**Kick-off: outdoor gas generator set in a quiet canopy**

Farms, small works and biogas-upgrading sites with a gas main but a weak grid connection ask us for standing power next to occupied buildings. We build electrical machines, so the generating end must be our own work. Anything with pistons may be bought.

**Output**
- 40 kW continuous at power factor 0.8; three-phase 400/230 V, 50 Hz.
- Up to 4,000 hours a year.
- Starts on a remote contact with no mains on site.

**Connections on site**
- Natural gas at 2 to 5 kPa from an R1 pipe.
- Load cable 30 to 38 mm across, with M10 lugs.
- Flat concrete pad.

**Size and handling**
- At most 3,000 × 1,350 × 2,000 mm over everything that sticks out.
- At most 1,750 kg.
- Lorry crane with one hook, one 3.25 t shackle and no spreader. It must hang within 10° of level and pass a proof lift at 1.5 times its mass.

**Surroundings**
- Outdoors in rain, full load at 40 °C.
- No more than 70 dB(A) at 7 m.
- The generating end to IP23.
- A leak of all oil and coolant, plus a tenth, stays inside the set.

**People**
- Guards for moving parts to ISO 13857.
- A stop that can be hit from outside with everything locked.
- Oil, filters, plugs, batteries and gas fittings are serviced through lockable doors, without lifting gear.

**Business**
- 300 sets a year.
- Works cost below €20,000. The engine will take a large part of that, so money for special tools must be earned back at this volume.

Please come back with a layout, the main sizes and an honest list of what is met, missed or still to be tested.

## Design

**Power from gas without a blower**

40 kW at power factor 0.8 is 50 kVA. The current is 50,000 / (√3 × 400) = 72 A. At the shaft I add 4.7 kW of alternator loss, 1.5 kW for the fan and a little for charging: about 47 kW, or 299 N m at 1500 rpm.

A 4-litre unblown engine is tempting. But 47 kW from it is 9.4 bar of mean pressure, more than an unblown gas engine gives. A turbocharger would cure it, but it adds cost and heat. Four cylinders of 110 × 135 make 5.1 litres and need 7.3 bar. The cost target settles it: a plain bought engine, 50 kW, with an SAE 3 housing and an 11.5 flywheel.

At 1500 rpm, 50 Hz means four poles. A rotor 267 across and 200 long works at 299 / (2 × 0.0112 m³) = 13 kPa of surface shear, modest for a fan-cooled machine. A two-bearing alternator would fit within 3 m, but it needs a coupling and alignment on the frame. With one bearing, a cast adapter centres the barrel on the engine and two 1.5 mm spring-steel discs take the torque. Slip rings would wear at 4,000 hours a year, so a small exciter feeds the field through rotating diodes. The exciter's stator is solid C45, because it must keep enough magnetism to build up voltage on a dead site. Two 12 V batteries crank the engine.

**Air through, noise kept in**

Air enters at the control end, passes alternator and engine, and is pushed through the radiator. A puller fan would send it the other way: 45 kW into about 1.6 m³/s warms it by some 25 K, and the alternator would breathe 65 °C on a hot day. The fan, 500 across, sits on the water pump's spindle and turns at 1500 × 150/125 = 1800 rpm. A bulkhead keeps hot air from coming back.

The louvre has 15 blades at 45°, whose drip lips narrow the gaps to 25 mm: 14 × 630 × 25 = 0.22 m². Four side grilles breathe through scoops of 0.036 m² each. Together that is 0.37 m², or 4.4 m/s. A foam-lined baffle behind the louvre blocks the straight way out for sound. The silencer lies in the discharge chamber, where the leaving air carries off what heat its lagging lets through. For now, rain through the roof grille runs off through that chamber's deck, outside the spill pan.

Walls, roof and doors are 2 mm DC01. The side walls are folded 50 deep, and most of the walls and roof is lined with 48 mm foam; the service doors are 40 deep with 35 mm. Pressed panels would need large tools, paid for by only 1,200 doors a year. Laser and press brake need none, so nearly all the sheet is designed for them: straight folds, flat blanks, welded corners.

**One hook through the roof**

Four corner eyes are the usual answer. With chains at 45° and no spreader, each leg of a 1,750 kg set pulls inward with 4.3 kN at the top of a thin canopy. So I take one eye, on a frame that stands on the skid. Two posts, 50 × 80 × 4, hide behind the pillars between the side doors, and a beam of 80 × 120 × 8 joins them. The eye comes up in a cross gutter between two roof lids.

The set's weight is 15.2 kN. In the beam that gives 15,200 × 940 / 4 = 3.6 kN m, about 43 MPa. The bolted joint plates are worse. Each bolt carries 3.8 kN at 25 mm from the post. On a section 50 × 10 that would be 114 MPa, or 171 MPa at the proof lift. If the set hangs 3° off level lengthwise, one bolt of each pair takes 22,800 × sin 3° × 200 / (2 × 130) = 0.9 kN more, which would make it nearly 200, against a yield of 235. That is too little for a set not yet weighed, so the plates are 15 thick, which gives 200 × 1,750 / 1,550 × (10 / 15)² = 100 MPa at the full 1,750 kg. That is the tightest place I can sum by hand; how the posts' feet spread their pull into 4 mm plate is for the proof lift to show. The feet must be calculated before the first lift.

For balance I set the alternator (355 kg at y −640) against the engine (350 kg at 150) and cooling and exhaust (110 kg at 820). The centre comes to about y −55; the eye is at −100.

**A skid that is also a tray**

Two 4 mm rails, 340 high, carry cross bearers. A 3 mm pan is welded tight between them and falls to a drain. Its floor is 2.2 m², so 50 mm of mean depth holds 110 litres. The power unit, about 705 kg, stands on four captive rubber mounts rated at 250 kg; the alternator's pair carry about 200 kg each. Their stops allow 3 up, 5 down and 4 sideways. At the top of the exhaust guard, 1,010 above the mounts, that means 8/480 × 1,010 + 4 = 21 mm of lean. I leave 26 round the fixed flange.

**Making and buying**

The alternator core takes 400 laminations, 120,000 a year, so stamping pays. Adapter, bearing bracket and rotor fan are sand castings, since patterns are cheap at 300. Shaft and hub are turned from C45. The small bridges that hold cable ties, 28 to a set, come from a progressive die. A moulded cup for the stop button would need a tool that is hard to justify at 300 a year, so the cup is a box folded and welded from 2 mm sheet. Posts and exhaust pipes are cut from stock sections.

I buy engine, radiator, mounts, gas fittings, switchgear, controller, hinges, latches and seals. The gas train has two shut-off valves in series and a zero-pressure regulator for 20 m³/h; the engine burns about 14. The load leaves by an 80 A breaker and 25 × 5 copper bars drilled for M10 lugs.

Assembly runs upward. The skid is welded and coated. The rotor is wound and balanced, the alternator closed and bolted to the engine, and the whole unit lowered onto its mounts. Gas train, radiator, guards, batteries, lifting beam and exhaust follow. Then come walls and control box, wiring while the top is open, roof, doors, louvre and end panel. The exciter is magnetised once, at the load test.

**Against the memo**

- *40 kW, 400/230 V, 50 Hz:* to be tested. The engine is rated at 50 kW and has to give 47. Thin air at 40 °C can eat up that 6%, so its maker must first state the hot rating.
- *4,000 hours a year:* missed by the exhaust; the rest is to be tested. The gas comes at about 600 °C, and under lagging mild steel gets nearly as hot and scales fast. Pipes, flanges and silencer must be of stainless steel.
- *Start on a dead site:* provided for; to be tested.
- *Gas and cable:* connections met. Rp1 socket; M50 gland for 30 to 38 mm; 11 mm holes. Gas at 2 kPa isn't shown: the regulator wants that much at its own inlet, behind cock, filter and two valves. Their drop at 14 m³/h must be summed, and a regulator for less chosen.
- *Pad:* met, with four 18 mm anchor holes.
- *Size:* met. 2,682 × 1,203 × 1,813 over hinges, cable hood and rain flap; the flap reaches about 1,880 when it stands open. The rain hoods still to come have 250 above the roof and 318 lengthwise; the roof grille's 0.20 m² of holes, let out over 2.2 m of edge, asks for 90.
- *Mass:* to be tested. The 1,550 kg used here is another maker's figure for such a set; ours is still to be weighed.
- *Level:* about 3° lengthwise by estimate; to be tested.
- *Proof lift:* to be tested, with an eye on the joint plates and the posts' feet.
- *Full load at 40 °C, rain, and 70 dB(A) at 7 m:* to be tested.
- *IP23:* the alternator's slots are 6 and 8 wide, which keeps out the 12.5 mm ball; the spray test is to come. The canopy's own 27.5 mm grille holes would not pass.
- *Spill:* missed in one case. 11 litres of oil and about 18 of coolant, plus a tenth, make 32, which the pan holds easily. But coolant that leaves the back of the radiator's core falls on the discharge deck, whose rain drains lie outside the pan. They must move in over the pan, with hoods that keep rain and roof water from that chamber's two grilles and the gap round its tail pipe. A level switch, on an input that the controller still lacks, must warn while 32 litres are free; the full-load test must show what the hoods cost in air.
- *ISO 13857:* missed round two of the pulley necks. 8 mm slots ask for 20 mm behind them. At rest the belts have at least 25 and the fan's tips 30, but with the engine hard against its mounts' stops only about 19 and 17. The alternator's fan has exactly 20. So the slots before all three are 6 wide, which ask for 10, and close together to keep the air; the alternator's inlet, with 26 behind it, keeps 8. Round the pulley necks the gap is 15 and safety rests on fixed shields; to be tested with a finger probe. A 15 mm gap asks for 120, so the crank's and the fan's necks need covers that lap it, like the charging alternator's but in halves, since no closed ring passes their shields. Where the engine can be tapped to hold them is for its maker to say.
- *Outside stop:* met, sunk in the right-hand post of the control end.
- *Service through doors:* not yet shown for gas fittings and batteries. The openings are 602 × 922 between the door stops, but the gas line lies 79 below the lower stop's edge and its union 40 past the side one's; on the other side of the set, a 15.5 kg battery must come over a sill just as high. Spanner room and the way out must be checked in the model. Cleaning the radiator means taking off the end panel, and changing the power unit means taking off the roof and, below it, exhaust pipe, lifting beam and radiator.
- *€20,000:* not costed. The unblown engine, folded sheet and sand castings serve it.

I also want the baffle tapped for resonance on the first set, since the shaft turns at 25 Hz and the engine fires at 50.

The model that follows still lacks the covers round the two necks, the rain hoods with the deck drains moved in, and the level switch. These, the stainless exhaust, the hot rating, the gas pressure, the service check and the sum for the posts' feet hold up its release.

design.py (build123d, millimetres) builds the pieces and their assembly, and ends with product, the parts list, where each made piece names the folder of its shop programs. Its other words: bodies: what moves as one, the first standing still; joins: how the copies of a body hold; joints: a tree, each at 0 in the pose drawn; stops: copies that meet at the end of a range; loops: pins that close a linkage; couples: gears, screws, belts and cables; followers: pushed along until they touch; springs: their two ends; order: each copy with the way it comes from, and how far; show: about six seconds of the product at work; yearly: how many are made in a year; spec: the ratings, loads, sizes and flows of such a product; drives: what moves each axis; harnesses: wires and cables with their ends, holds and runs, cut to length; fills: oil, gas, sand, potting or vacuum in a vessel, not drawn. Part 1 of 9:

FILE: design.py
"""Silent canopy gas generator set: 40 kW / 50 kVA, 400/230 V, 50 Hz, 1500 rpm.

x runs across the set, y from the control end (-) to the radiator end (+), z up from the floor.
"""

import math

from build123d import *


# ---- Main sizes
LENGTH, WIDTH, HEIGHT = 2660, 1100, 1750
END, SIDE = LENGTH / 2, WIDTH / 2
SKID_H, WALL_H = 340, 1300
EAVES = SKID_H + WALL_H
CLEAR = {4: 4.5, 5: 5.5, 6: 6.6, 8: 9, 10: 11, 12: 13.5}  # clearance holes, ISO 273 medium
PITCH = {4: 0.7, 5: 0.8, 6: 1, 8: 1.25, 10: 1.5, 12: 1.75}
CLINCH_HOLE, CLINCH_HOLE_M8 = 8.7, 10.5  # for self-clinching nuts M6 and M8
DEVICE_HOLE = 22.3  # for 22 mm panel devices, IEC 60947-5-1
GLAND_PLAY, WELD_PLAY = 0.3, 0.3
TAPPING_PILOT = 3.8  # for sheet-metal screws 4.8
RIVET_HOLE, RIVET_HOLE_4 = 3.3, 4.3  # for 3 and 4 mm blind rivets, with room for the coat
SPACER_NUTS = {6: (15, 4, 10, 4), 8: (25, 5, 14, 3)}  # stepped weld nuts: collar across and high, spigot across, and how far it stands out of the skin
STUD_FLANGE, STUD_FLANGE_T = 13, 1  # weld stud M6: a lug or bracket seats on its large flange

# ---- Skid
SKID_T, DECK_T = 4, 3
RAIL_W, RAIL_LIP, RAIL_SLOPE = 90, 115, 110
WEB = SIDE - RAIL_W
END_LEDGE = 50
RIBS, RIB_PITCH = 4, 555
RIB_EYE, RIB_EYE_DEEP, RIB_EYE_Z, RIB_SNIPE = 80, 56, 120, 6
PAN_END, PAN_Z, PAN_TOP = 1215, 25, 308
PAN_FLOOR, PAN_FALL = 41, 0.3  # the floor falls to the drain's lip
ANCHOR_HOLE, ANCHOR_IN, ANCHORS = 18, 42, 2000  # for four M16 holding-down bolts
DRAIN_Z, DRAIN_D, DRAIN_L, DRAIN_THREAD = 58, 44, 16, 30
BEARER_W, BEARER_H = 100, 80
ALTERNATOR_Y, LIFT_Y, ENGINE_Y, RADIATOR_Y = -720, -100, 380, 750  # the four cross bearers
DECK_L, DECK_RIM = {s: END - END_LEDGE - s * y - BEARER_W / 2 for s, y in ((-1, ALTERNATOR_Y), (1, RADIATOR_Y))}, 30
DECK_Y = {s: s * (END - END_LEDGE - long / 2) for s, long in DECK_L.items()}
DECK_DRAIN, DECK_DRAINS = 20, (-300, 0, 300)
EARTH_D, EARTH_L, EARTH_Y, EARTH_X, EARTH_Z = 30, 25, -1000, 380, 150
BATTERY_L, BATTERY_W, BATTERY_H, BATTERY_GAP = 242, 175, 190, 16  # EN 50342 case L2 at its largest
TRAY_Z, TRAY_H, TRAY_PLAY = 250, 80, 6  # battery tray
CUSHION_T, CUSHION_Z, CUSHION_BLOCK = 4, (10, 60), (140, 22)  # sponge round and between the batteries
TRAY_W, TRAY_L = BATTERY_L + TRAY_PLAY + 2 * DECK_T, 2 * BATTERY_W + BATTERY_GAP + TRAY_PLAY + 2 * DECK_T
TRAY_X, TRAY_Y = TRAY_W / 2 - WEB, LIFT_Y + (BEARER_W + TRAY_L) / 2
CLAMP_W, CLAMP_H, CLAMP_RODS = 60, 22, 180

# ---- Lifting frame
POST_X, POST_A, POST_B, TUBE_WALL = 470, 50, 80, 4
EYE_PAD, EYE_PAD_T = (160, 130), 10
BEAM_H, BEAM_WALL, BEAM_TOP = 120, 8, EAVES - 5 - EYE_PAD_T
CAP_L, CAP_T, CAP_BOLTS, CAP_VENT = 180, 15, 130, 12
POST_L = BEAM_TOP - BEAM_H - 2 * CAP_T - SKID_H
EYE_W, EYE_T, EYE_Z, EYE_R, EYE_HOLE = 90, 15, 60, 40, 40  # for a 3.25 t shackle, whose pin lies along the gutter

# ---- Canopy
SKIN, WALL_D = 2, 50
BEND = 2 * SKIN  # outside radius of the canopy's folds
BOLT_IN = 27  # the panel bolts' line behind the skin
INTAKE_W, DISCHARGE_W, CORNER_W = 500, 700, 165
RIM_SLOT = (18, 10)  # in the walls' top and foot, for the scatter of folds and welds
CONTROL_FLANGE, SURROUND_BOLT_IN = 90, 72
BEAM_W, MULLION_W = 165, 160
BAY_L = LENGTH - INTAKE_W - DISCHARGE_W
OPENING_W, OPENING_H = (BAY_L - MULLION_W) / 2, WALL_H - 2 * BEAM_W
DOOR_X, DOOR_Z = (MULLION_W + OPENING_W) / 2, SKID_H + WALL_H / 2
END_W = WIDTH - 2 * CORNER_W
STOP_LIP = 24
INTAKE_BOLTS, DISCHARGE_BOLTS, CORNER_BOLT = (100, 400), (100, 270, 440), 125  # from the corner
BEAM_BOLTS, BAFFLE_BOLTS = (-650, -220, 220, 650), (-280, 0, 280)
BUTT_BOLTS, END_SCREWS, SURROUND_BOLTS = (-40, 40), (-540, -180, 180, 540), (-150, 150)
GRILLE_COLUMNS, GRILLE_ROWS, GRILLE_PITCH, GRILLE_HOLE = 9, 7, 33.5, 27.5
GRILLE_Z = (935, 1348)
GRILLE_SCREWS = [(x, z) for x in (-161, 161) for z in (-71, 129)]
SCOOP_W, SCOOP_D, SCOOP_LOW, SCOOP_TOP, SCOOP_LIP = 300, 125, -118, 145, 22
END_GRILLE, END_GRILLE_Z = (20, 7), 1420
ROOF_GRILLE, ROOF_GRILLE_X = (20, 13), -110
FOAM_T, FOAM_MARGIN = 48, 40
BAFFLE_W, BAFFLE_H, BAFFLE_Y = 700, 780, -1120
BRACE_Z, BRACE_BACK, BRACE_RIM, BRACE_END, BRACE_PLAY = 920, 50, 44, 20, 3  # the baffle's stay
BRACE_REACH = BAFFLE_Y + END - SURROUND_BOLT_IN

# ---- Roof
GASKET_T, GASKET_W = 4.5, 44  # squeezed by a third, down to the spigots of the roof's nuts
ROOF_Z, ROOF_HOLE = EAVES + SPACER_NUTS[8][3], SPACER_NUTS[8][2] + WELD_PLAY
ROOF_H, ROOF_LIP, ROOF_SLOPE = HEIGHT - ROOF_Z, 52, 30
ROOF_IN = (ROOF_H - ROOF_LIP) * math.tan(math.radians(ROOF_SLOPE))
GUTTER_W, GUTTER_H, GUTTER_BOLT_Z = 150, 35, 19
TAPE_W, TAPE_T, TAPE_GAP = 30, 2.4, 2  # sealing strips, and what they are squeezed to
DRIP_T, DRIP_Z, DRIP_REACH, DRIP_LEG = 1.5, 42, 11, 13
FILLER_OPENING, FILLER_COVER, FILLER_SCREWS = (130, 100), (200, 140), [(-84, 0), (84, 0)]  # over the radiator's cap
GUTTER_BOLTS = (-520, -465, -155, 155, 465, 520)
INTAKE_ROOF_L, DISCHARGE_ROOF_L = END + LIFT_Y - GUTTER_W / 2, END - LIFT_Y - GUTTER_W / 2
FILLER_Y = RADIATOR_Y - END + DISCHARGE_ROOF_L / 2
SIDE_BOLTS = [*(y - END for y in INTAKE_BOLTS), *(LIFT_Y + y for y in BEAM_BOLTS), *(END - y for y in DISCHARGE_BOLTS)]
CORNER_BOLTS = (CORNER_BOLT - SIDE, SIDE - CORNER_BOLT)

# ---- Doors
DOOR_GAP, DOOR_D, DOOR_LIP = 3, 40, 20
DOOR_SWING = 180
SEAL_W, SEAL_T, SEAL_IN = 18, 12, 2  # squeezed to 8
HINGE_L, HINGE_W, HINGE_T, HINGE_AXIS, HINGE_KNUCKLE = 100, 90, 3, 7.4, 14
HINGE_SCREWS = [(23, -39), (35, 0), (23, 39)]
HINGE_Y, CONTROL_HINGE_Y = 322, 129
BACKING_T, BACKING_IN, BACKING_W, BACKING_L = 10, 10, 38, 104
LATCH_W, LATCH_H, LATCH_T, LATCH_X = 140, 108, 3, 85 - OPENING_W / 2
LATCH_CUT, LATCH_SCREWS = (105, 77), (120, 88)
PADDLE_PIVOT, PADDLE_SWING, BOLT_THROW = (-30, 0, -6), 17, 18.5
KEEPER_L, KEEPER_W, KEEPER_T, KEEPER_STUDS = 230, 50, 3, 184
STIFFENER_L, STIFFENER_W, STIFFENER_D, STIFFENER_X = 420, 80, 30, 55
PAD_W, PAD_H, PAD_Y = 540, 390, 262  # door lining
CONTROL_H = 444
CONTROL_Z = EAVES - CONTROL_H / 2
WINDOW_W, WINDOW_H, WINDOW_R = 440, 295, 70
RUBBER_W, RUBBER_LAP, PANE_IN, PANE_T = 26, 10, 17, 4
FLUSH_X, FLUSH_W, FLUSH_H, FLUSH_CUT, FLUSH_STUDS = 350, 34, 120, (26, 95), 108
FLUSH_PIVOT, FLUSH_SWING, FLUSH_SLOT, FLUSH_RAMP = (0, 30, -8), 25, (14, 52), 3
STRIKE_W, STRIKE_Y, STRIKE_STUDS = 30, (36, 100), (66, 88)

# ---- Louvre, stop button and rating plate
LOUVRE_W, LOUVRE_H, LOUVRE_D = END_W - 2, WALL_H - CONTROL_H - DOOR_GAP, 40
LOUVRE_OPENING, LOUVRE_SCREWS = (630, 724), (736, 724)
BLADES, BLADE_PITCH, BLADE_Z = 15, 50, 400
BLADE_L, BLADE_T, BLADE_LIP, BLADE_D = 634, 1.5, 13, 48
CHEEK_L, CHEEK_D, CHEEK_W, CHEEK_UP = 790, 55, 25, 15
CLEAT_END, CLEAT_W, CLEAT_HOLE_IN = 26, 34, (END_W - LOUVRE_SCREWS[0]) / 2
SCREEN_T, SCREEN_SLOT, SCREEN_PITCH = 1, (150, 11), (157, 15)
STOP_X, STOP_Z = SIDE - CORNER_W / 2, 1138
CUP_W, CUP_D, CUP_RIM, CUP_SCREWS = 84, 28, 116, 100
RATING_W, RATING_H, RATING_T, RATING_Z, RATING_RIVETS = 132, 90, 1, 394, (120, 78)

# ---- Control box
BOX_W, BOX_H, BOX_D, BOX_X, BOX_Z = 600, 300, 240, -35, 1395
SURROUND_IN, FASCIA_IN = 48, 100
BOX_BACK = WALL_D + BOX_D - SKIN - END
FASCIA_SCREWS, FASCIA_SCREW_Y = 562, 125
FASCIA_CLEAT, FASCIA_CLEAT_HOLES, FASCIA_RIM = 30, 220, 20  # the cleats stop short of the swinging bottom rim
PIANO_L, PIANO_LEAF, PIANO_T, PIANO_KNUCKLE, PIANO_PIN, PIANO_KNUCKLES = 560, 25, 1.5, 6, 3, 14  # the fascia's hinge
PIANO_UP, PIANO_OUT = 3.5, 2.5  # its pin over the box's floor, and before the fascia
PIANO_RIVETS, FASCIA_SWING, BUFFER_W = [(x, -18) for x in (-255, -85, 85, 255)], 90, 15
CONTROLLER_W, CONTROLLER_H, CONTROLLER_AT = 216, 172, (-8, 25)
CONTROLLER_CUT, CONTROLLER_STUDS = (184, 139), (200, 154)
CONTROLLER_KEYS = [*((60 - 25.5 * k, -55) for k in range(6)), (55, 34), (55, 13), (55, -26)]
DEVICE_X, DEVICE_Y, LEGEND_DROP = (162, 226), (103, 27, -50), 24
BREAKER_AT, BREAKER_D, BREAKER_POLE, BREAKER_HOLES = (-200, 0), 70, 25, (25, 90)
TOGGLE_CUT, TOGGLE_Z, TOGGLE_SWING = (30, 56), 56, 40
HAT_W, HAT_L, HAT_LIP = 130, 110, 25  # breaker bracket
HAT_H, HAT_BOLTS = BOX_BACK + END - FASCIA_IN - 2 * SKIN - BREAKER_D, (HAT_W + 28, 70)
PHASE_X = [BREAKER_AT[0] + 56 * k for k in (-1, 0, 1)]
POWER_GLANDS = [(x, y) for x in PHASE_X for y in (-116, 116)]
CT_FROM_BACK, CT_SCREWS, CT_H = 60, 44, 64
DIN_L, DIN_X, DIN_SCREWS, MODULE, STRIP_PITCH, ENTRY_Z = 400, 96, 375, 17.8, 5.2, 28
TRUNK_W, TRUNK_H, TRUNK_T, TRUNK_FINGER = 30, 60, 1.5, 10  # slotted wiring ducts
TRUNK_FROM, TRUNK_Y, TRUNK_L, TRUNK_RIVET_IN = -105, 100, {"Upper": 360, "Lower": 190}, 25
WIRING_Z = SKIN + 2 + ENTRY_Z
PAD_Z, PAD_T = 17, 8  # the breaker's terminals
LOOP_X, FASCIA_LOOM = 125, (118, -105)  # where the fascia's loom leaves the duct, and where it parts
LOOM_GLANDS = {"sensing": (20, 100), "engine": (25, 158), "safety": (20, 210), "site": (20, 250)}  # size and place in the floor

# ---- Outlet box in the far wall
OUTLET_W, OUTLET_H, OUTLET_D, OUTLET_Z = 330, 390, 110, 585
HATCH_W, HATCH_OPENINGS, HATCH_GASKET_H, HATCH_GASKET_T = 250, [(-170, -110), (-67, 165)], 370, 6
HATCH_HOLE, COVER_Z = SPACER_NUTS[6][2] + WELD_PLAY, SPACER_NUTS[6][3]
COVER_W, COVER_H, COVER_T, COVER_Y = 310, 266, 3, 52
COVER_SCREWS, ENTRY_SCREW_Y, ENTRY_STUD_Y = (284, 216), (-122, -170), -290
ENTRY_TOP, ENTRY_FLOOR, ENTRY_AXIS = -83, -320, 44  # the load cable rises through the gland plate's floor, and its cores have 260 to fan out
HOOD_W, HOOD_H, HOOD_D, HOOD_TOP = 258, 222, 80, -104
SITE_GLANDS = {50: 0, 20: 90}
BAR_L, BAR_W, BAR_T, BAR_Y, BAR_PITCH = 160, 25, 5, -55, 50
BAR_X = [BAR_PITCH * k for k in range(-2, 3)]  # L1, L2, L3, N, PE
BAR_END_HOLES, BAR_POSTS, BAR_LUG = (12.5, 42.5), (75, 115), 146
INSULATOR_H, EARTH_POST_D, EARTH_POST_HOLE, EARTH_POST_THREAD = 30, 20, 18, 14
OUTLET_GLAND_X, SITE_BLOCK_AT, SITE_BLOCK_SCREWS, SITE_POLES, SITE_PITCH = [*BAR_X, 138], (110, -135), 62, 5, 10

# ---- Engine
FACE_Y, AXIS_Z = -240, 680  # the middle of the flywheel housing's face
BORE, STROKE, ROD_L, DECK_H = 110, 135, 192, 323  # 5.1 litres: the 47 kW that prime power asks are 7.3 bar of mean pressure
CROWN_H, SKIRT_L, BOWL_D, BOWL_DEEP = DECK_H - ROD_L - STROKE / 2 - 1, 30, 82, 22
CYLINDER_Y, THROWS, FIRING = (215, 335, 455, 575), (1, -1, -1, 1), (0, 540, 180, 360)  # it fires 1-3-4-2
MIDDLE_Y, HEAD_TOP, JOURNAL_D, NOSE_D = sum(CYLINDER_Y) // len(CYLINDER_Y), 420, 83, 40
TIMING_Y, TIMING_W, TIMING_MODULE, TIMING_LEAN, BACKLASH, PRESSURE_ANGLE = 670, 22, 2.5, 29, 0.15, 20
CRANK_TEETH, IDLER_TEETH, CAM_TEETH, GEAR_SEAT = 24, 27, 48, 25
CAM_FROM, CAM_BORE, CAM_BASE, CAM_NOSE, CAM_LIFT, CAM_W = 145, 42, 15, 3, 5, 18
TAPPET_D, TAPPET_L, STEM_D, PUSH_ROD_HOLE = 26, 36, 8, 10
ROCKER_X, ROCKER_Z, ROCKER_W, ROCKER_SHAFT, ROCKER_HUB, ROCKER_PAD = -49, 462, 20, 16, 13, 5
VALVE_HEADS, VALVE_APART, VALVE_RECESS, PORT_D = {"Exhaust": 40, "Inlet": 44}, 48, 1.5, 30
VALVE_PEAKS = {"Exhaust": 270, "Inlet": 450}  # crank degrees from firing to full lift
VALVE_SPRING_D, VALVE_SPRING_WIRE, VALVE_SPRING_L, VALVE_SPRING_Z = 28, 3.5, 41, 408  # 50 long when free
COIL_X, SPARK_X, SPARK_THREAD, SPARK_REACH = 68, 30, 14, 19
JACKET_W, JACKET_Z, GALLERY_Z, CYLINDER_WALL = 140, (200, 310), (388, 412), 7
WATER_HOLE, WATER_WAY, PUMP_OUTLET_Z, THERMOSTAT_Z = 18, 32, 275, 415
SAE_BORE, SAE_CIRCLE, SAE_FLANGE, SAE_BOLTS = 409.6, 428.6, 451, 12  # SAE J617 housing 3
DISC_D, DISC_CIRCLE, DISC_DEPTH, DISC_BOLTS = 352.4, 333.4, 39.6, 8  # SAE J620 flywheel 11.5
MOUNT_X, MOUNT_D, MOUNT_H, MOUNT_T, MOUNT_RUBBER, MOUNT_BOSS = 240, 75, 50, 3, 33, 44
MOUNT_SWAY, MOUNT_LIFT, MOUNT_DROP = 4, 3, 5  # to the mounts' stops
FOOT_DROP = AXIS_Z - SKID_H - MOUNT_H
PAD_X, PAD_BOLTS = 145, [(y, z) for y in (-22, 22) for z in (-40, 20)]
LEG_W, LEG_T, LEG_TOP, LEG_TOE = 80, 10, 45, 280
GUSSET_T, GUSSET_W, GUSSET_H, GUSSET_TIP = 8, 64, 310, 20
FAN_Z, FAN_D, FAN_Y, FAN_BLADES, FAN_BOLTS = 300, 500, 830, 7, 60  # the fan sits on the water pump's spindle
CRANK_PULLEY, FAN_PULLEY, CHARGE_PULLEY = 150, 125, 75
PULLEY_FROM, PULLEY_TO, BELT_Y, SHIELD_T, NECK_D, CHARGE_NECK_D, SPINDLE_D = 756, 791, (766, 781), 2, 56, 40, 25
CHARGE_AT, CHARGE_EAR, CHARGE_EARS_Y, CHARGE_SWING = (200, 170), 85, (600, 660), 20  # the charging alternator swings either way to slacken and tension the belts
CHARGE_D, CHARGE_FROM, CHARGE_TO = 130, 560, 710
EAR_W, EAR_T, STRAP_T, STRAP_X = 24, 12, 5, 75
INTAKE_X, INTAKE_Z, MIXER_Y, ARRESTER_Z = 150, 550, 65, 400
HOSE_D, HOSE_BORE, HOSE_Y, HOSE_R, PUMP_X = 48, 38, 686, 50, -180
SENSORS = {"oil": (135, 480, 30), "water": (35, 685, 392), "speed": (216, 86, 0)}
CAM_SENSOR_AT, PICKUP_D, PICKUP_L, TIMING_HOLE_R = (-117, 665, 165), 12, 4, 49  # it stands 1 off the camshaft's gear
STARTER_STUD, STARTER_TAB, CHARGE_STUD, CHARGE_TAB = (-228, 271, 115), (-207, 255, 155), (30, 554, 30), (-30, 560, 30)
ENGINE_EARTHS = {10: (-145, 550, -40), 6: (-145, 550, 50)}  # by thread
FUSE_BOX_AT, FUSE_BOX_BOLTS, FUSE_BOX_H, FUSE_STUDS = (-135, 455, 50), 80, 20, [(0, -15), (15, 15), (-15, 15)]
OIL_PORT = (125, 420, -262)
FILTER_BAND_Y, FILTER_BAND_W, FILTER_FOOT, FILTER_BOLTS, SHELF_W = -168, 28, 108, 50, 90

# ---- Cooling
CORE_W, CORE_H, CORE_Z, TANK_H = 620, 700, AXIS_Z + 250, 80
RADIATOR_D, RADIATOR_FRAME, RADIATOR_FOOT_T = 120, 40, 6
RADIATOR_BOLTS = [(x, z) for x in (-330, 330) for z in (-280, 0, 280)]
RADIATOR_FEET = (760, 44)
WATER_TUBES, WATER_TUBE, WATER_TUBE_PITCH = 30, (3, 76), 20
SHROUD_D, SHROUD_LIP, FAN_GAP = 80, 36, 15
GUARD_W, GUARD_H, GUARD_D, GUARD_T, GUARD_LIP = 282, 690, 120, 1.5, 23
GUARD_SCREWS, GUARD_SLOT, WIDE_SLOT, GUARD_PITCH = (590, 500), 6, 8, 20  # wide slots only where nothing moves within 20 behind them
AIR_SLOT_L, AIR_SLOT_PITCH, AIR_SLOT_X, TONGUE_LAP = 84, 9, (10, 100, 190), 8  # the fan guard is open over 0.34 m2
NOTCH_COVER, NOTCH_COVER_D, NOTCH_COVER_EYE, NOTCH_COVER_CIRCLE = (200, 120), 13, 87, 103  # it laps the guard's hole all round over the whole swing
BULKHEAD_W, BULKHEAD_H, BULKHEAD_RIM = WIDTH - 2 * WALL_D - 4, HEIGHT - SKIN - FOAM_T - SKID_H, 30
CLOSER_W, CLOSER_SCREWS = 170, 140
NECK_H, SPOUT_DROP, OVERFLOW_D, OVERFLOW_BORE, OVERFLOW_FROM = 270, 24, 14, 8, 26
BOTTLE_TOP, BOTTLE_BOLTS, BOTTLE_SPOUT, BOTTLE_NECK, BOTTLE_NECK_D = 220, [(-49, 18), (49, 18)], (0, 24, 18), (0, 16, 60), 44

# ---- Oil and coolant drains
G_HALF, G_HALF_PITCH, G_HALF_DEEP = 20.955, 1.814, 14  # ISO 228 G1/2
DRAIN_COCK_L, DRAIN_HOSE_D, DRAIN_HOSE_BORE, DRAIN_HOSE_R, DRAIN_KNEE, DRAIN_WAY, BARB_L = 40, 20, 13, 80, 150, 10, 26
HOSE_TAIL_D, HOSE_TAIL_COLLAR, HOSE_TAIL_SPIGOT = 20, 8, 16
COOLANT_PORT = (200, -72, -410)
DRAIN_OUTLET_Y, DRAIN_OUTLET_Z = {"Oil": FACE_Y + OIL_PORT[1], "Coolant": 480}, 130

# ---- Exhaust
PIPE_D, PIPE_WALL, PIPE_R, LAGGING_D = 60.3, 2.9, 150, 100
EXHAUST_X, MANIFOLD_Y, MANIFOLD_Z, PIPE_Z = -190, MIDDLE_Y, 440, 1610
FLANGE_W, FLANGE_T, FLANGE_BOLTS, JOINT_T, BELLOWS_L = 104, 8, 76, 1.5, 280
BELLOWS_CUFF, BELLOWS_FOLDS = 30, 22
SILENCER_D, SILENCER_L, SILENCER_T, SILENCER_Y, SILENCER_Z = 250, 700, 2, 1050, 500
STUB_X, STUB_LOW, STUB_TOP = 260, -30, 200
SILENCER_X = EXHAUST_X + STUB_X
TAIL_X, TAIL_TOP, TAIL_HOLE = SILENCER_X + STUB_X, HEIGHT + 50, 72
BAFFLE_X, TRANSFER_L, TRANSFER_OFF = 110, 180, 60
SADDLE_X, SADDLE_W, SADDLE_H, SADDLE_FOOT, SADDLE_BOLTS = 200, 220, 80, 50, 160
BUSH_D, BUSH_L, BUSH_FLANGE, BUSH_FLANGE_T, SADDLE_SLOT = 12, SKID_T + 0.3, 24, 3, (20, 12.5)  # the sliding foot
SUMP_D, SUMP_L, SUMP_THREAD, SUMP_PLUG_L, WEEP_D, JACKET_T = 20, 12, 10, 10, 16, 20  # condensate drain, and the drum's lagging
RISER_Z = AXIS_Z + MANIFOLD_Z + BELLOWS_L + 2 * JOINT_T
DROP_Z = SILENCER_Z + STUB_TOP + JOINT_T
COLLAR_EARS = 8
COLLAR_SCREW = (COLLAR_EARS / 2, -42, -19)
FLAP_PIVOT, FLAP_SWING = (0, 45, 6), 63
STAY_W, STAY_Z, STAY_BOLT = 40, 1450, 22
HANGER_FOOT, HANGER_KNEE, HANGER_EDGE = 80, 120, 14
RUNNER_Z, HEAT_GUARD_GAP = 365, 26  # round the bellows' fixed flange; on its mounts' stops the engine leans 21 there
HEAT_GUARD_X, HEAT_GUARD_L, HEAT_GUARD_H, HEAT_GUARD_D = EXHAUST_X - FLANGE_W / 2 - HEAT_GUARD_GAP - 2 * SKIN, 450, 140, 130
HEAT_GUARD_BOLTS = (126, 96)
CHIMNEY_W, CHIMNEY_H, CHIMNEY_LEG, HEAT_SLOT_L, HEAT_SLOT_PITCH = FLANGE_W + 2 * (HEAT_GUARD_GAP + SKIN), BELLOWS_L + 5, 36, 70, 152

# ---- Gas train
GAS_X, GAS_Z, GAS_INLET_Z = 350, 450, 130
GAS_PIPE, GAS_WALL, GAS_R, GAS_BORE = 33.7, 3.2, 70, 25
SOCKET_L, SOCKET_THREAD = 43, 20
R1, R1_PITCH, R1_DEEP, R1_PROUD = 33.249, 2.309, 16, 4  # ISO 7-1: taper R1 in Rp1, made up with sealant to EN 751-1; the hexagons stand off, so that each body can be turned upright
VALVE_L, VALVE_DROP, REGULATOR_L, COCK_L, NIPPLE_HEX, ELBOW_LEG = 90, 25, 120, 74, 10, 36
VALVE_OFF, NIPPLE_SPAN, HOSE_END_L = 15, NIPPLE_HEX + 2 * R1_PROUD, NIPPLE_HEX + R1_PROUD
UNION_D, UNION_PITCH, UNION_THREAD, UNION_L, UNION_FLATS = 42, 2, 20, 40, 50
GAS_RISE = GAS_Z - ELBOW_LEG - UNION_L - GAS_INLET_Z
VALVE_Y = (ENGINE_Y - VALVE_OFF, ENGINE_Y - VALVE_OFF - VALVE_L - NIPPLE_SPAN)
FILTER_Y = VALVE_Y[0] + VALVE_L + NIPPLE_SPAN
COCK_Y = FILTER_Y + (VALVE_L + COCK_L) / 2 + NIPPLE_SPAN
GAS_INLET_Y = COCK_Y + COCK_L / 2 + ELBOW_LEG
REGULATOR_Y = VALVE_Y[1] - (VALVE_L + REGULATOR_L) / 2 - NIPPLE_SPAN
GAS_PIPE_END, STAND_W, STAND_L, STAND_SCREWS = WEB + 35, 80, 70, 36
STAND_FLOAT, SHIM_W, SHIM_L, SHIM_T = 8, 60, 40, 4  # five taper joints and the welds let the valve land up to 7 off along the train, and 2 in height

# ---- Alternator: z runs along its axis from the flywheel housing's face
BARREL_D, BARREL_T, BARREL_FROM, BARREL_TO = 440, 10, 150, 680
REGISTER_D, RUN_IN_D, STATOR_D, STATOR_PRESS = 428, 424, 423, 0.08
RING_D, RING_T, RING_CIRCLE, RING_BOLTS, FRAME_STOCK = 490, 18, 466, 8, 2
SPIGOT_PLAY, SPIGOT_L = 0.08, 5
PRESS, HUB_PRESS, FAN_PRESS = 0.04, 0.07, 0.09  # hub and fan are shrunk on; the aluminium fan loses 0.03 when hot
CAST_FLANGE, CAST_FILLET, CAST_STOCK, DRAFT = 14, 4, 3, 2
ADAPTER_D, ADAPTER_BORE = 400, 374
VENT_W, VENT_L, VENT_Z = 280, 100, 75
VENT_SCREEN_T, VENT_SCREEN_L, VENT_SCREEN_ARC, VENT_SCREW_ANGLE = 1.5, 108, 116, 53
VENT_SLOTS, VENT_SLOT_ARC, VENT_SLOT_L = 35, 87, 96
HAND_HOLE_W, HAND_HOLE_L, HAND_HOLE_R, HAND_HOLE_Z = 160, 85, 15, 540  # to the rotating diodes
HAND_COVER_L, HAND_COVER_ARC, HAND_SCREW_ANGLE = 110, 62, 27
GUIDE_EYE, GUIDE_T, GUIDE_PLAY = 275, 2, 0.3
CORE_FROM, CORE_L, STATOR_BORE, AIR_GAP = 235, 200, 270, 1.5
SLOTS, SLOT_W, SLOT_D, SLOT_R, SLOT_MOUTH, SLOT_NECK = 48, 9.5, 31, 2, 3, 2
LINER_T, LINER_CUFF, WEDGE_T = 0.5, 6, 2
DUCTS, DUCT_W, DUCT_ROOT = 8, 100, 400
CORE_PIN_D, CORE_PIN_L, CORE_PIN_HOLE = 12, 20, 22
WINDING_NECK, WINDING_HEAD, WINDING_FLARE = 15, 45, 4.5
VOLTS, AMPS, HERTZ, PHASE_TURNS = 400, 72, 50, 64
TAP_VOLTS = VOLTS / 4  # between two phases, behind their first pole groups
FIELD_AMPS, EXCITER_AMPS, EXCITER_OHMS = 25, 2, 20  # at full load and a power factor of 0.8
POLES, POLE_W, SHOE_W, SHOE_FROM, SHOE_R = 4, 90, 150, 105, 128
DAMPER_D, DAMPER_R, DAMPER_ANGLES, DAMPER_PLATE_T, PUNCH_PLAY = 8, 121, (-24, -8, 8, 24), 4, 0.2
POLE_L = CORE_L + 2 * DAMPER_PLATE_T
FIELD_FROM, FIELD_BUILD, POLE_WRAP_T, POLE_COLLAR_T, POLE_CORNER = 72, 24, 1, 1, 3
COIL_PIN_D, COIL_PIN_L, COIL_PINS, COIL_WEDGE_WALL = 10, 276, 56, 3
WEIGHT_D, WEIGHT_T, WEIGHT_THREAD = 24, 1, 18  # balance weights on the coil pins' ends
HUB_SEAT, FAN_SEAT, CORE_SEAT, RECTIFIER_SEAT, EXCITER_SEAT = 60, 65, 75, 60, 55
HUB_TO, ROTOR_FAN_TO, RECTIFIER_Z, EXCITER_FROM, EXCITER_L = 65, 145, 570, 605, 40
BEARING_Z, BEARING_BORE, BEARING_D, BEARING_W, END_FLOAT = BARREL_TO, 45, 100, 25, 2  # 6309
RING_CORD, RING_GROOVE = 3, (4, 2.4)
SHAFT_FROM, SHAFT_TO = -30, BEARING_Z + 32
RELIEF_W, RELIEF_D, LEAD_IN, CENTRE_HOLE = 3, 0.3, (2, 0.5), 8
HUB_KEY, CORE_KEY, EXCITER_KEY = (18, 11, 70, 7), (20, 12, 180, 7.5), (16, 10, 32, 6)  # DIN 6885 A: wide, high, long, sunk
KEYS = [(HUB_KEY, HUB_SEAT, (SHAFT_FROM + HUB_TO) / 2), (HUB_KEY, FAN_SEAT, (HUB_TO + ROTOR_FAN_TO) / 2), (CORE_KEY, CORE_SEAT, CORE_FROM + CORE_L / 2), (EXCITER_KEY, EXCITER_SEAT, EXCITER_FROM + EXCITER_L / 2)]
DISCS, DISC_T, DISC_PILOT, CLAMP_RING_T = 2, 1.5, 80, 5
HUB_FROM = DISCS * DISC_T - DISC_DEPTH
HUB_D, HUB_FLANGE, HUB_FLANGE_T, HUB_FILLET, HUB_CIRCLE, HUB_BOLTS = 95, 150, 22, 5, 120, 8
HUB_L, PILOT_D, PILOT_L = HUB_TO - HUB_FROM, DISC_PILOT - 0.06, DISCS * DISC_T + CLAMP_RING_T - 1
ROTOR_FAN_D, ROTOR_FAN_HUB, ROTOR_FAN_BACK, ROTOR_FAN_T, ROTOR_FAN_L = 360, 104, 2, 7, ROTOR_FAN_TO - HUB_TO
VANES, VANE_R, VANE_L, VANE_H, VANE_T, VANE_DRAFT = 10, 138, 72, 72, 8, 1.5
EXCITER_D, EXCITER_GAP, EXCITER_SLOTS, EXCITER_SLOT = 170, 1, 18, (9, 20)
YOKE_D, YOKE_BORE, YOKE_CIRCLE, YOKE_HOLE, YOKE_THREAD = 284, 240, 262, 22, 18
EXCITER_POLES, EXCITER_POLE_W, EXCITER_SHOE_W, SHOE_RELIEF = 8, 36, 48, 3
EXCITER_COIL_FROM, EXCITER_COIL_H, EXCITER_COIL_BUILD = 90, 24, 12
EPOXY_T = 0.2  # the fused coat that insulates the exciter's slots and poles
RECTIFIER_D, RECTIFIER_T, DIODE_R, DIODE_SCREWS, VARISTOR_R = 170, 10, 52, 64, 60
DOWEL_D, DOWEL_L, DOWEL_TOP, DOWEL_HOLE, DOWEL_Z, NOTCH_W = 6, 16, 36, 12, RECTIFIER_Z + 6.5, 6.1
CIRCLIPS = {"Circlip": (52, 42.5, 1.75, BEARING_Z + BEARING_W), "Rectifier circlip": (68, 57, 2, RECTIFIER_Z + RECTIFIER_T)}  # DIN 471: outside, groove, thick, and where it bears
TAG_PITCH, TAG_Z, ARMATURE_LEAD_R, ARMATURE_LEAD_HOLE = 10, 21, 74, 6
BRACKET_HUB, BRACKET_NOSE, BRACKET_WEB, BRACKET_SPOKE, BRACKET_WINDOW, BRACKET_BOSS = 134, 12, 9, 50, (156, 376), (38, 26)
REAR_SCREEN_D, REAR_SCREEN_CIRCLE = 404, 340
CRADLE_L, CRADLE_W, CRADLE_T, CRADLE_H = 560, 130, 6, 130
LUG_Z, LUG_W, LUG_T, LUG_RISE, LUG_R, LUG_HOLE = 280, 90, 12, 35, 32, 32
SEAT_W, SEAT_L, SEAT_T, SEAT_Y, SEAT_SCREWS = 200, 220, 6, 242, (150, 190)
TERMINAL_W, TERMINAL_L, TERMINAL_H, TERMINAL_Z, TERMINAL_LIP = 320, 240, 170, 470, 26
LEAD_TUBE_D, LEAD_TUBE_WALL, GROMMET_HOLE, LID_SCREWS = 60.3, 2.9, 40, [(0, -105), (0, 105)]
TERMINAL_UPSTAND, SKIRT_SCREWS, SKIRT_SCREW_Z = 32, 160, 20
STUD_X, TERMINAL_GLAND_X, TERMINAL_GLAND_Z = (-75, -25, 25, 75), (-75, -25, 25, 75, 125), 58
BOARD_L, BOARD_W, BOARD_T, BOARD_Y, BOARD_POSTS, STUD_HOLE, TERMINAL_NUT = 270, 50, 12, -45, 236, 8.2, 6.8
HEAD_SEAT, HEAD_SINK = (24, 13.2), 3  # keeps a stud's hexagon from turning
AVR_W, AVR_H, AVR_T, AVR_CORNER, AVR_HOLES, AVR_Z, AVR_STAND = 130, 90, 1.6, 3, (116, 76), 85, 12

# ---- Wiring
FIELD_LEADS, EXCITER_LEADS = {"start": 78, "finish": 98}, {"start": 96, "finish": 109}  # the radii at which they leave a coil's end
PALM_T, GLAND_GRIP = 0.8, 18  # a cable lug's palm
BRIDGE_L, BRIDGE_W, BRIDGE_FOOT = 30, 12, 12
TIE_HEIGHT = {"Tie bridge": 12, "Tie base": 8, "Tie pad": 6}
PLUGS = {"Superseal 2": (14, 13, 12), "Superseal 3": (20, 13, 12), "Deutsch 6": (20, 16, 14), "Deutsch 8": (24.5, 16, 14),
         **{f"pluggable 5.08 {pins}": (5.08 * pins, 15, 8) for pins in (6, 7, 12)}}  # wide, high, and how far it goes in
ISOLATOR_Y, ISOLATOR_Z, ISOLATOR_D, ISOLATOR_DEEP, ISOLATOR_BOLTS, ISOLATOR_STUDS = 50, 680, 52, 40, 72, 28
POST_CLAMP_MOUTH, BOOT_T = (34, 0, 30), 1.5
CHARGER_FUSE_X, CHARGER_FUSE_L, CHARGER_FUSE_SCREWS, CHARGER_FUSE_FOOT, CHARGER_FUSE_TAB = 78, 40, 34, 5, 16
SENSING_AT, SENSING_H, SENSING_PITCH, SENSING_ROWS, SENSING_SCREWS = (126, 40), 40, 13, 34, 36
DETECTOR_X, DETECTOR_STUDS = 330, 76

X, Y, Z = Vector(1, 0, 0), Vector(0, 1, 0), Vector(0, 0, 1)
CUT = Mode.SUBTRACT
TAPER = math.tan(math.radians(DRAFT))
UP = (Align.CENTER, Align.CENTER, Align.MIN)


# ======== Features that many pieces share. Each works on the part that is being built.

def pose(origin, z=Z, x=None):
    """A place at origin whose z (and x) axis points the given way."""
    return Location(Plane(origin, x_dir=x, z_dir=z))


def astride(spacing):
    return -spacing / 2, spacing / 2


def corners(spacing, about=(0, 0)):
    """The four points of a rectangular bolt pattern."""
    return [(about[0] + i * spacing[0] / 2, about[1] + j * spacing[1] / 2) for i in (-1, 1) for j in (-1, 1)]


def ring_of(circle, count):
    """The points of a bolt circle, astride the centre lines."""
    return [(circle / 2 * math.cos(a), circle / 2 * math.sin(a)) for a in ((2 * k + 1) * math.pi / count for k in range(count))]


def workplanes(plane):
    """The plane, at each place of the pattern that is open."""
    with Locations(plane) as pattern:
        return [Plane(place) for place in pattern.locations]


def outline(*points):
    return Face(Wire.make_polygon(points))


def prism(sketch, plane, start, end, mode=Mode.ADD):
    """A sketch, laid on the plane and extruded between two heights above it."""
    for base in workplanes(plane.offset(start)):
        extrude(base * sketch, end - start, base.z_dir, mode=mode)


def turned(*points, plane=Plane.XY, mode=Mode.ADD):
    """A body of revolution about the plane's normal, from points (radius, height)."""
    for base in workplanes(plane):
        revolve(base * (Plane.XZ * outline(*points)), Axis(base.origin, base.z_dir), mode=mode)


def block(xs, ys, zs, r=0, along=Axis.Z, mode=Mode.ADD):
    """A block between limits (one number: that width, centred); r rounds its edges along an axis."""
    low, high = map(Vector, zip(*[sorted(s) if isinstance(s, tuple) else astride(s) for s in (xs, ys, zs)]))
    middle, size = (low + high) / 2, high - low
    if r:
        plane = Plane(middle, x_dir=Y if along == Axis.X else X, z_dir=along.direction)
        wide, tall, long = (abs(size.dot(way)) for way in (plane.x_dir, plane.y_dir, plane.z_dir))
        with BuildSketch(mode=Mode.PRIVATE) as section:
            RectangleRounded(wide, tall, r)
        prism(section.sketch, plane, *astride(long), mode)
    else:
        with Locations(middle):
            Box(*size, mode=mode)


def rod(d, start, way, mode=Mode.ADD):
    """A round bar from start, as long as the vector way."""
    with Locations(pose(start, way)):
        Cylinder(d / 2, way.length, align=UP, mode=mode)


def drill(d, points, way):
    """Holes from each point, as deep as the vector way."""
    with Locations([pose(Vector(p), way) for p in points]):
        Cylinder(d / 2, way.length, align=UP, mode=CUT)


def slots(size, points, way, along):
    """Slots (long, wide) that lie along the given way, from each point, as deep as the vector way."""
    with BuildSketch(mode=Mode.PRIVATE) as slot:
        SlotOverall(*size)
    for p in points:
        prism(slot.sketch, Plane(p, x_dir=along, z_dir=way), 0, way.length, CUT)


def hexagon(flats, start, end, plane=Plane.XY, mode=Mode.ADD):
    with BuildSketch(mode=Mode.PRIVATE) as section:
        RegularPolygon(flats / 2, 6, major_radius=False, rotation=30)
    prism(section.sketch, plane, start, end, mode)


def rounded_path(points, radii):
    """The lines and arcs of a path through points, with a radius at each inner corner."""
    points, edges = [Vector(p) for p in points], []
    here = points[0]
    for a, b, c, r in zip(points, points[1:], points[2:], radii):
        u, v = (b - a).normalized(), (c - b).normalized()
        half = math.radians(u.get_angle(v)) / 2
        start, end = b - u * r * math.tan(half), b + v * r * math.tan(half)
        if (start - here).length > 1e-6:
            edges.append(Edge.make_line(here, start))
        if r:
            edges.append(Edge.make_tangent_arc(start, u, end))
        here = end
    if (points[-1] - here).length > 1e-6:
        edges.append(Edge.make_line(here, points[-1]))
    return edges


def cast_round(*points):
    """A body of revolution about z, from corners (radius, height, fillet); the first corner stays sharp."""
    section = Face(Wire(rounded_path([p[:2] for p in (*points, points[0])], [p[2] for p in points[1:]])))
    revolve(Plane.XZ * section, Axis.Z)


def folded(t, *points, r=None):
    """The section of a folded sheet: the metal lies left of the line through the points; the inside radius is t unless given."""
    r, near = r or t, [Vector(p) for p in points]
    left = [Z.cross((b - a).normalized()) for a, b in zip(near, near[1:])]
    far = [p + (m + n) * t / (1 + m.dot(n)) for p, m, n in zip(near, [left[0], *left], [*left, left[-1]])]
    outside = [m.cross(n).Z > 0 for m, n in zip(left, left[1:])]
    faces = rounded_path(near, [r + t * o for o in outside]) + rounded_path(far, [r + t * (not o) for o in outside])
    return Face(Wire.combine([*faces, Edge.make_line(near[0], far[0]), Edge.make_line(near[-1], far[-1])], 1e-5)[0])


def flange(a, b, depth, lip=0, t=SKIN, plane=Plane.XY):
    """A flange folded up along the outside line a to b of a plate that lies to its left; its lip turns in (+) or out (-)."""
    a, b = plane.from_local_coords(a), plane.from_local_coords(b)
    top = depth - t * (lip < 0)
    section = folded(t, *([(lip, top)] if lip else []), (0, top), (0, 0), (2 * t, 0))
    prism(section, Plane(a, x_dir=plane.z_dir.cross(b - a), z_dir=b - a), 0, (b - a).length)


def tray(w, h, depth, sides="NESW", lips=(0, 0), t=SKIN):
    """A plate w x h over all on z = 0, with flanges up on the named sides; lips: on east and west, on north and south."""
    x0, x1 = -w / 2 + 2 * t * ("W" in sides), w / 2 - 2 * t * ("E" in sides)
    y0, y1 = -h / 2 + 2 * t * ("S" in sides), h / 2 - 2 * t * ("N" in sides)
    lines = {"S": ((x0, -h / 2), (x1, -h / 2)), "E": ((w / 2, y0), (w / 2, y1)), "N": ((x1, h / 2), (x0, h / 2)), "W": ((-w / 2, y1), (-w / 2, y0))}
    block((x0, x1), (y0, y1), (0, t))
    for side in sides:
        flange(*lines[side], depth, lips[side in "NS"], t)


def closed_corners(w, h, depth, ends=(-1, 1)):
    """Carries a tray's flanges into its corners, where they are seam-welded."""
    for i in (-1, 1):
        for j in ends:
            block((i * (w / 2 - BEND), i * w / 2), (j * (h / 2 - SKIN), j * h / 2), (BEND + 1, depth))
            block((i * (w / 2 - SKIN), i * w / 2), (j * (h / 2 - BEND), j * (h / 2 - SKIN - WELD_PLAY)), (BEND + 1, depth))


def mitre(corner, toward, reach, z):
    """Parts two lips that meet in one plane at a corner, along the diagonal."""
    slit = [(0, 0), (BEND + 1, 0), (BEND + 1, BEND), (reach + 2, reach + 1), (reach + 1, reach + 2), (BEND, BEND + 1), (0, BEND + 1)]
    prism(outline(*[(corner[0] + toward[0] * u, corner[1] + toward[1] * v) for u, v in slit]), Plane.XY, z, z + BEND, CUT)


def perforated(w, h, hole, pitch, counts):
    """A rectangle with an even field of oblong holes."""
    return Face(Wire.make_rect(w, h), [Wire.make_rect(*hole).moved(at) for at in GridLocations(*pitch, *counts).local_locations])


def grille(plane, columns=GRILLE_COLUMNS, rows=GRILLE_ROWS):
    """A field of square holes through the skin that lies on the plane."""
    with BuildSketch() as field:
        with GridLocations(GRILLE_PITCH, GRILLE_PITCH, columns, rows):
            Rectangle(GRILLE_HOLE, GRILLE_HOLE)
    prism(field.sketch, plane, -1, SKIN + 1, CUT)


def pipe(d, bore, r, *points):
    """A tube through the points, bent at the radius r."""
    path = Wire(rounded_path(points, [r] * len(points)))
    mouth = Plane(points[0], z_dir=Vector(points[1]) - Vector(points[0]))
    with BuildSketch(mouth, mode=Mode.PRIVATE) as section:
        Circle(d / 2)
        Circle(bore / 2, mode=CUT)
    sweep(section.sketch, path)


def sleeve(d, bore, start, end, plane=Plane.XY):
    turned((bore / 2, start), (d / 2, start), (d / 2, end), (bore / 2, end), plane=plane)


def band(inner, outer, z, high):
    """The section (radius, height) of a plain ring."""
    return [(inner, z), (outer, z), (outer, z + high), (inner, z + high)]


def chamfered_bore(d, start, end):
    """The line (radius, height) of a bore with a lead-in at each end."""
    return [(d / 2 + 1, start), (d / 2, start + 1), (d / 2, end - 1), (d / 2 + 1, end)]


def keyway_top(d, key):
    _, high, _, sunk = key
    return d / 2 + high - sunk + 0.4


def keyed_bore(d, key, start, end, chamfered=False):
    """A bore along z with its keyway toward +y, DIN 6885."""
    turned((0, start), *(chamfered_bore(d, start, end) if chamfered else [(d / 2, start), (d / 2, end)]), (0, end), mode=CUT)
    block(key[0], (0, keyway_top(d, key)), (start, end), mode=CUT)


def eye_plate(width, rise, r, hole, t):
    """A lifting eye that stands on y = 0."""
    reach = math.hypot(width / 2, rise)
    angle = math.acos(r / reach) - math.atan2(rise, width / 2)
    x, y = r * math.cos(angle), rise + r * math.sin(angle)
    with BuildPart() as eye:
        with BuildSketch():
            with BuildLine():
                Polyline((-x, y), (-width / 2, 0), (width / 2, 0), (x, y))
                ThreePointArc((x, y), (0, rise + r), (-x, y))
            make_face()
            with Locations((0, rise)):
                Circle(hole / 2, mode=CUT)
        extrude(amount=t / 2, both=True)
    return eye.part


def plate(w, h, t, r=0, hole=0, points=()):
    """A flat piece on z = 0, with rounded corners and one size of hole."""
    with BuildPart() as flat:
        block(w, h, (0, t), r)
        if hole:
            drill(hole, points, Z * t)
    return flat.part


SOCKETS = {**dict.fromkeys(("Engine sensor", "Camshaft sensor"), [("Superseal 2", Pos(0, 0, 40))]), "Ignition coil": [("Superseal 2", pose((0, 36, 78), Y, X))],
           "Ignition module": [("Deutsch 6", pose((113, 420, 230), -Y, Z)), ("Deutsch 8", pose((113, 420, 270), -Y, Z))],
           "Throttle actuator": [("Superseal 2", pose((-40, 145, 80), -X, Y))], "Gas valve coil": [("Superseal 2", pose((0, 55, 66), Y, X))],
           "Gas detector": [("Superseal 3", pose((0, -40, 18), -Y, X))],
           "Controller": [(f"pluggable 5.08 {pins}", pose((x, 1 - CONTROLLER_CUT[1] / 2, -30), -Y, X)) for pins, x in ((12, 57), (7, 5), (7, -35), (6, -72))]}


def sockets(piece):
    """A bought unit's sockets, each a shroud round a row of tabs."""
    for plug, mouth in SOCKETS[piece]:
        (wide, high, deep), pins = PLUGS[plug], int(plug.split()[-1])
        with Locations(mouth):
            block(wide + 3, high + 3, (-deep - 2, 0))
            block(wide + 0.4, high + 0.4, (-deep, 0), mode=CUT)
            with GridLocations(min(wide / pins, 6), 0, pins, 1):
                block(1.5, 0.8, (-deep, -1.5))


# ======== Skid

def skid_rail(hand):
    """A web with its foot turned outward; origin on the floor under the foot's edge."""
    foot, knee = END - RAIL_SLOPE, RAIL_SLOPE + SKID_T
    with BuildPart() as rail:
        prism(folded(SKID_T, (0, 0), (RAIL_W, 0), (RAIL_W, SKID_H)), Plane.XZ, SKID_T - END, END - SKID_T)
        for s in (-1, 1):  # sloped ends
            prism(outline((s * foot, 0), (s * foot, 2 * SKID_T), (s * (END - SKID_T), knee), (s * END, 0)), Plane.YZ, 0, RAIL_W, CUT)
        drill(ANCHOR_HOLE, [(ANCHOR_IN, y) for y in astride(ANCHORS)], Z * SKID_T)
        if hand > 0:
            drill(GAS_PIPE + WELD_PLAY, [(RAIL_W, GAS_INLET_Y, GAS_INLET_Z)], -X * SKID_T)  # gas inlet
            drill(HOSE_TAIL_SPIGOT + WELD_PLAY, [(RAIL_W, y, DRAIN_OUTLET_Z) for y in DRAIN_OUTLET_Y.values()], -X * SKID_T)
            mirror(about=Plane.YZ, mode=Mode.REPLACE)
    return rail.part


def make_left_skid_rail():
    return skid_rail(-1)

def make_right_skid_rail():
    return skid_rail(1)


def make_left_rail_cap():
    """The rail's top flange with its deep lip; the walls are bolted to it."""
    with BuildPart() as cap:
        prism(folded(SKID_T, (RAIL_W - SKID_T, SKID_H), (0, SKID_H), (0, SKID_H - RAIL_LIP)), Plane.XZ, SKID_T - END, END - SKID_T)
        drill(CLEAR[8], [(BOLT_IN, y, SKID_H) for y in SIDE_BOLTS], -Z * SKID_T)
    return cap.part


def make_right_rail_cap():
    with BuildPart() as cap:
        add(make_left_rail_cap())
        mirror(about=Plane.YZ, mode=Mode.REPLACE)
    return cap.part


def make_skid_end_plate():
    """Closes the skid: a ledge between the rails, and a shoe folded under each sloped end."""
    knee, toe, ledge = RAIL_SLOPE + SKID_T, 3, WEB - SKID_T
    with BuildPart() as end:
        prism(folded(SKID_T, (0, SKID_H), (0, RAIL_SLOPE), (RAIL_SLOPE - toe, toe)), Plane.YZ, -SIDE, SIDE)
        block(2 * WEB, (0, 2 * RAIL_SLOPE), (0, knee), mode=CUT)
        block(2 * WEB, (0, SKID_T), (SKID_H - 2.5 * SKID_T, SKID_H), mode=CUT)
        prism(folded(SKID_T, (END_LEDGE, SKID_H), (0, SKID_H), (0, knee)), Plane.YZ, -ledge, ledge)
        drill(CLEAR[8], [(x, BOLT_IN, SKID_H) for x in CORNER_BOLTS], -Z * SKID_T)
    return end.part


def make_skid_rib():
    """Stiffens the rail; its D-shaped eye, open toward the web, takes a sling hook or a lashing."""
    w, h = RAIL_W - 2 * SKID_T, SKID_H - 2 * SKID_T
    with BuildPart() as rib:
        with BuildSketch() as blank:
            with Locations((RAIL_W / 2, SKID_H / 2)):
                Rectangle(w, h)
            chamfer([v for v in blank.vertices() if v.X > RAIL_W / 2 or v.Y > SKID_H / 2], RIB_SNIPE)
            with Locations((RAIL_W - SKID_T, RIB_EYE_Z)):
                SlotOverall(2 * RIB_EYE_DEEP, RIB_EYE, mode=CUT)
        extrude(amount=SKID_T / 2, both=True)
    return rib.part


def make_floor_pan():
    """Welded tight between the rails, it holds spilt oil and coolant; origin under its low end."""
    long = 2 * PAN_END - DECK_T
    with BuildPart() as pan:
        with Locations((0, long / 2)):
            tray(2 * WEB, long, PAN_TOP - PAN_FLOOR - round(long * math.radians(PAN_FALL)), "N", t=DECK_T)
    return pan.part


def make_pan_end_wall():
    """Closes the pan's low end; the drain's lip is level with the floor."""
    return plate(2 * WEB, PAN_TOP - PAN_Z, DECK_T, 0, DRAIN_THREAD + 2, [(0, DRAIN_Z - (PAN_TOP + PAN_Z) / 2)])


def weld_boss(d, length, thread):
    with BuildPart() as boss:
        Cylinder(d / 2, length, align=UP)
        chamfer(boss.edges().sort_by(Axis.Z)[-1], 1)
        Hole(thread / 2)
    return boss.part


def make_drain_socket():
    return weld_boss(DRAIN_D, DRAIN_L, DRAIN_THREAD)


def make_earth_boss():
    return weld_boss(EARTH_D, EARTH_L, 10)


def make_drain_plug():
    with BuildPart() as plug:
        turned((0, -14), (14, -14), (DRAIN_THREAD / 2, -13), (DRAIN_THREAD / 2, 0), (18, 0), (18, 4), (0, 4))
        hexagon(24, 4, 14)
    return plug.part


def bearer(hole=0, points=()):
    """A cross channel, built on its back."""
    with BuildPart() as channel:
        tray(2 * WEB, BEARER_W, BEARER_H, "NS", t=SKID_T)
        if hole:
            drill(hole, points, Z * SKID_T)
    return channel.part


def make_mount_bearer():
    return bearer(CLEAR[12], [(-MOUNT_X, 0), (MOUNT_X, 0)])


def make_middle_bearer():
    return bearer()


def make_radiator_bearer():
    return bearer(CLEAR[10], corners(RADIATOR_FEET))


BAFFLE_FEET = [(x, BAFFLE_Y - BOLT_IN) for x in BAFFLE_BOLTS]
SILENCER_FEET = corners((2 * SADDLE_X + SADDLE_FOOT + 10, SADDLE_BOLTS), (SILENCER_X, SILENCER_Y))


def deck(feet, end, drains=()):
    """The floor of an end chamber, built on its back."""
    with BuildPart() as floor:
        tray(2 * WEB, DECK_L[end], DECK_RIM, "ESW" if end < 0 else "NEW", t=DECK_T)
        drill(CLEAR[8], [(x, DECK_Y[end] - y) for x, y in feet], Z * DECK_T)
        if drains:
            drill(DECK_DRAIN, drains, Z * DECK_T)
    return floor.part


def make_intake_deck():
    return deck(BAFFLE_FEET, -1)


def make_discharge_deck():
    return deck(SILENCER_FEET, 1, [(x, 1.5 * DECK_DRAIN - DECK_L[1] / 2) for x in DECK_DRAINS])  # rain runs off outside the pan


def make_battery_tray():
    with BuildPart() as shelf:
        tray(TRAY_W, TRAY_L, TRAY_H, t=DECK_T)
        drill(CLEAR[8], [(-CLAMP_RODS / 2, 0), (CLAMP_RODS / 2, 0)], Z * DECK_T)
    return shelf.part


def make_tray_cushion():
    """Takes up the scatter of tray and cases."""
    wide, long = TRAY_W - 2 * DECK_T, TRAY_L - 2 * DECK_T
    with BuildPart() as tape:
        block(wide, long, CUSHION_Z)
        block(wide - 2 * CUSHION_T, long - 2 * CUSHION_T, CUSHION_Z, mode=CUT)
    return tape.part


def make_battery_spacer():
    """Keeps the cases off the rods."""
    return plate(*CUSHION_BLOCK, CUSHION_Z[1])
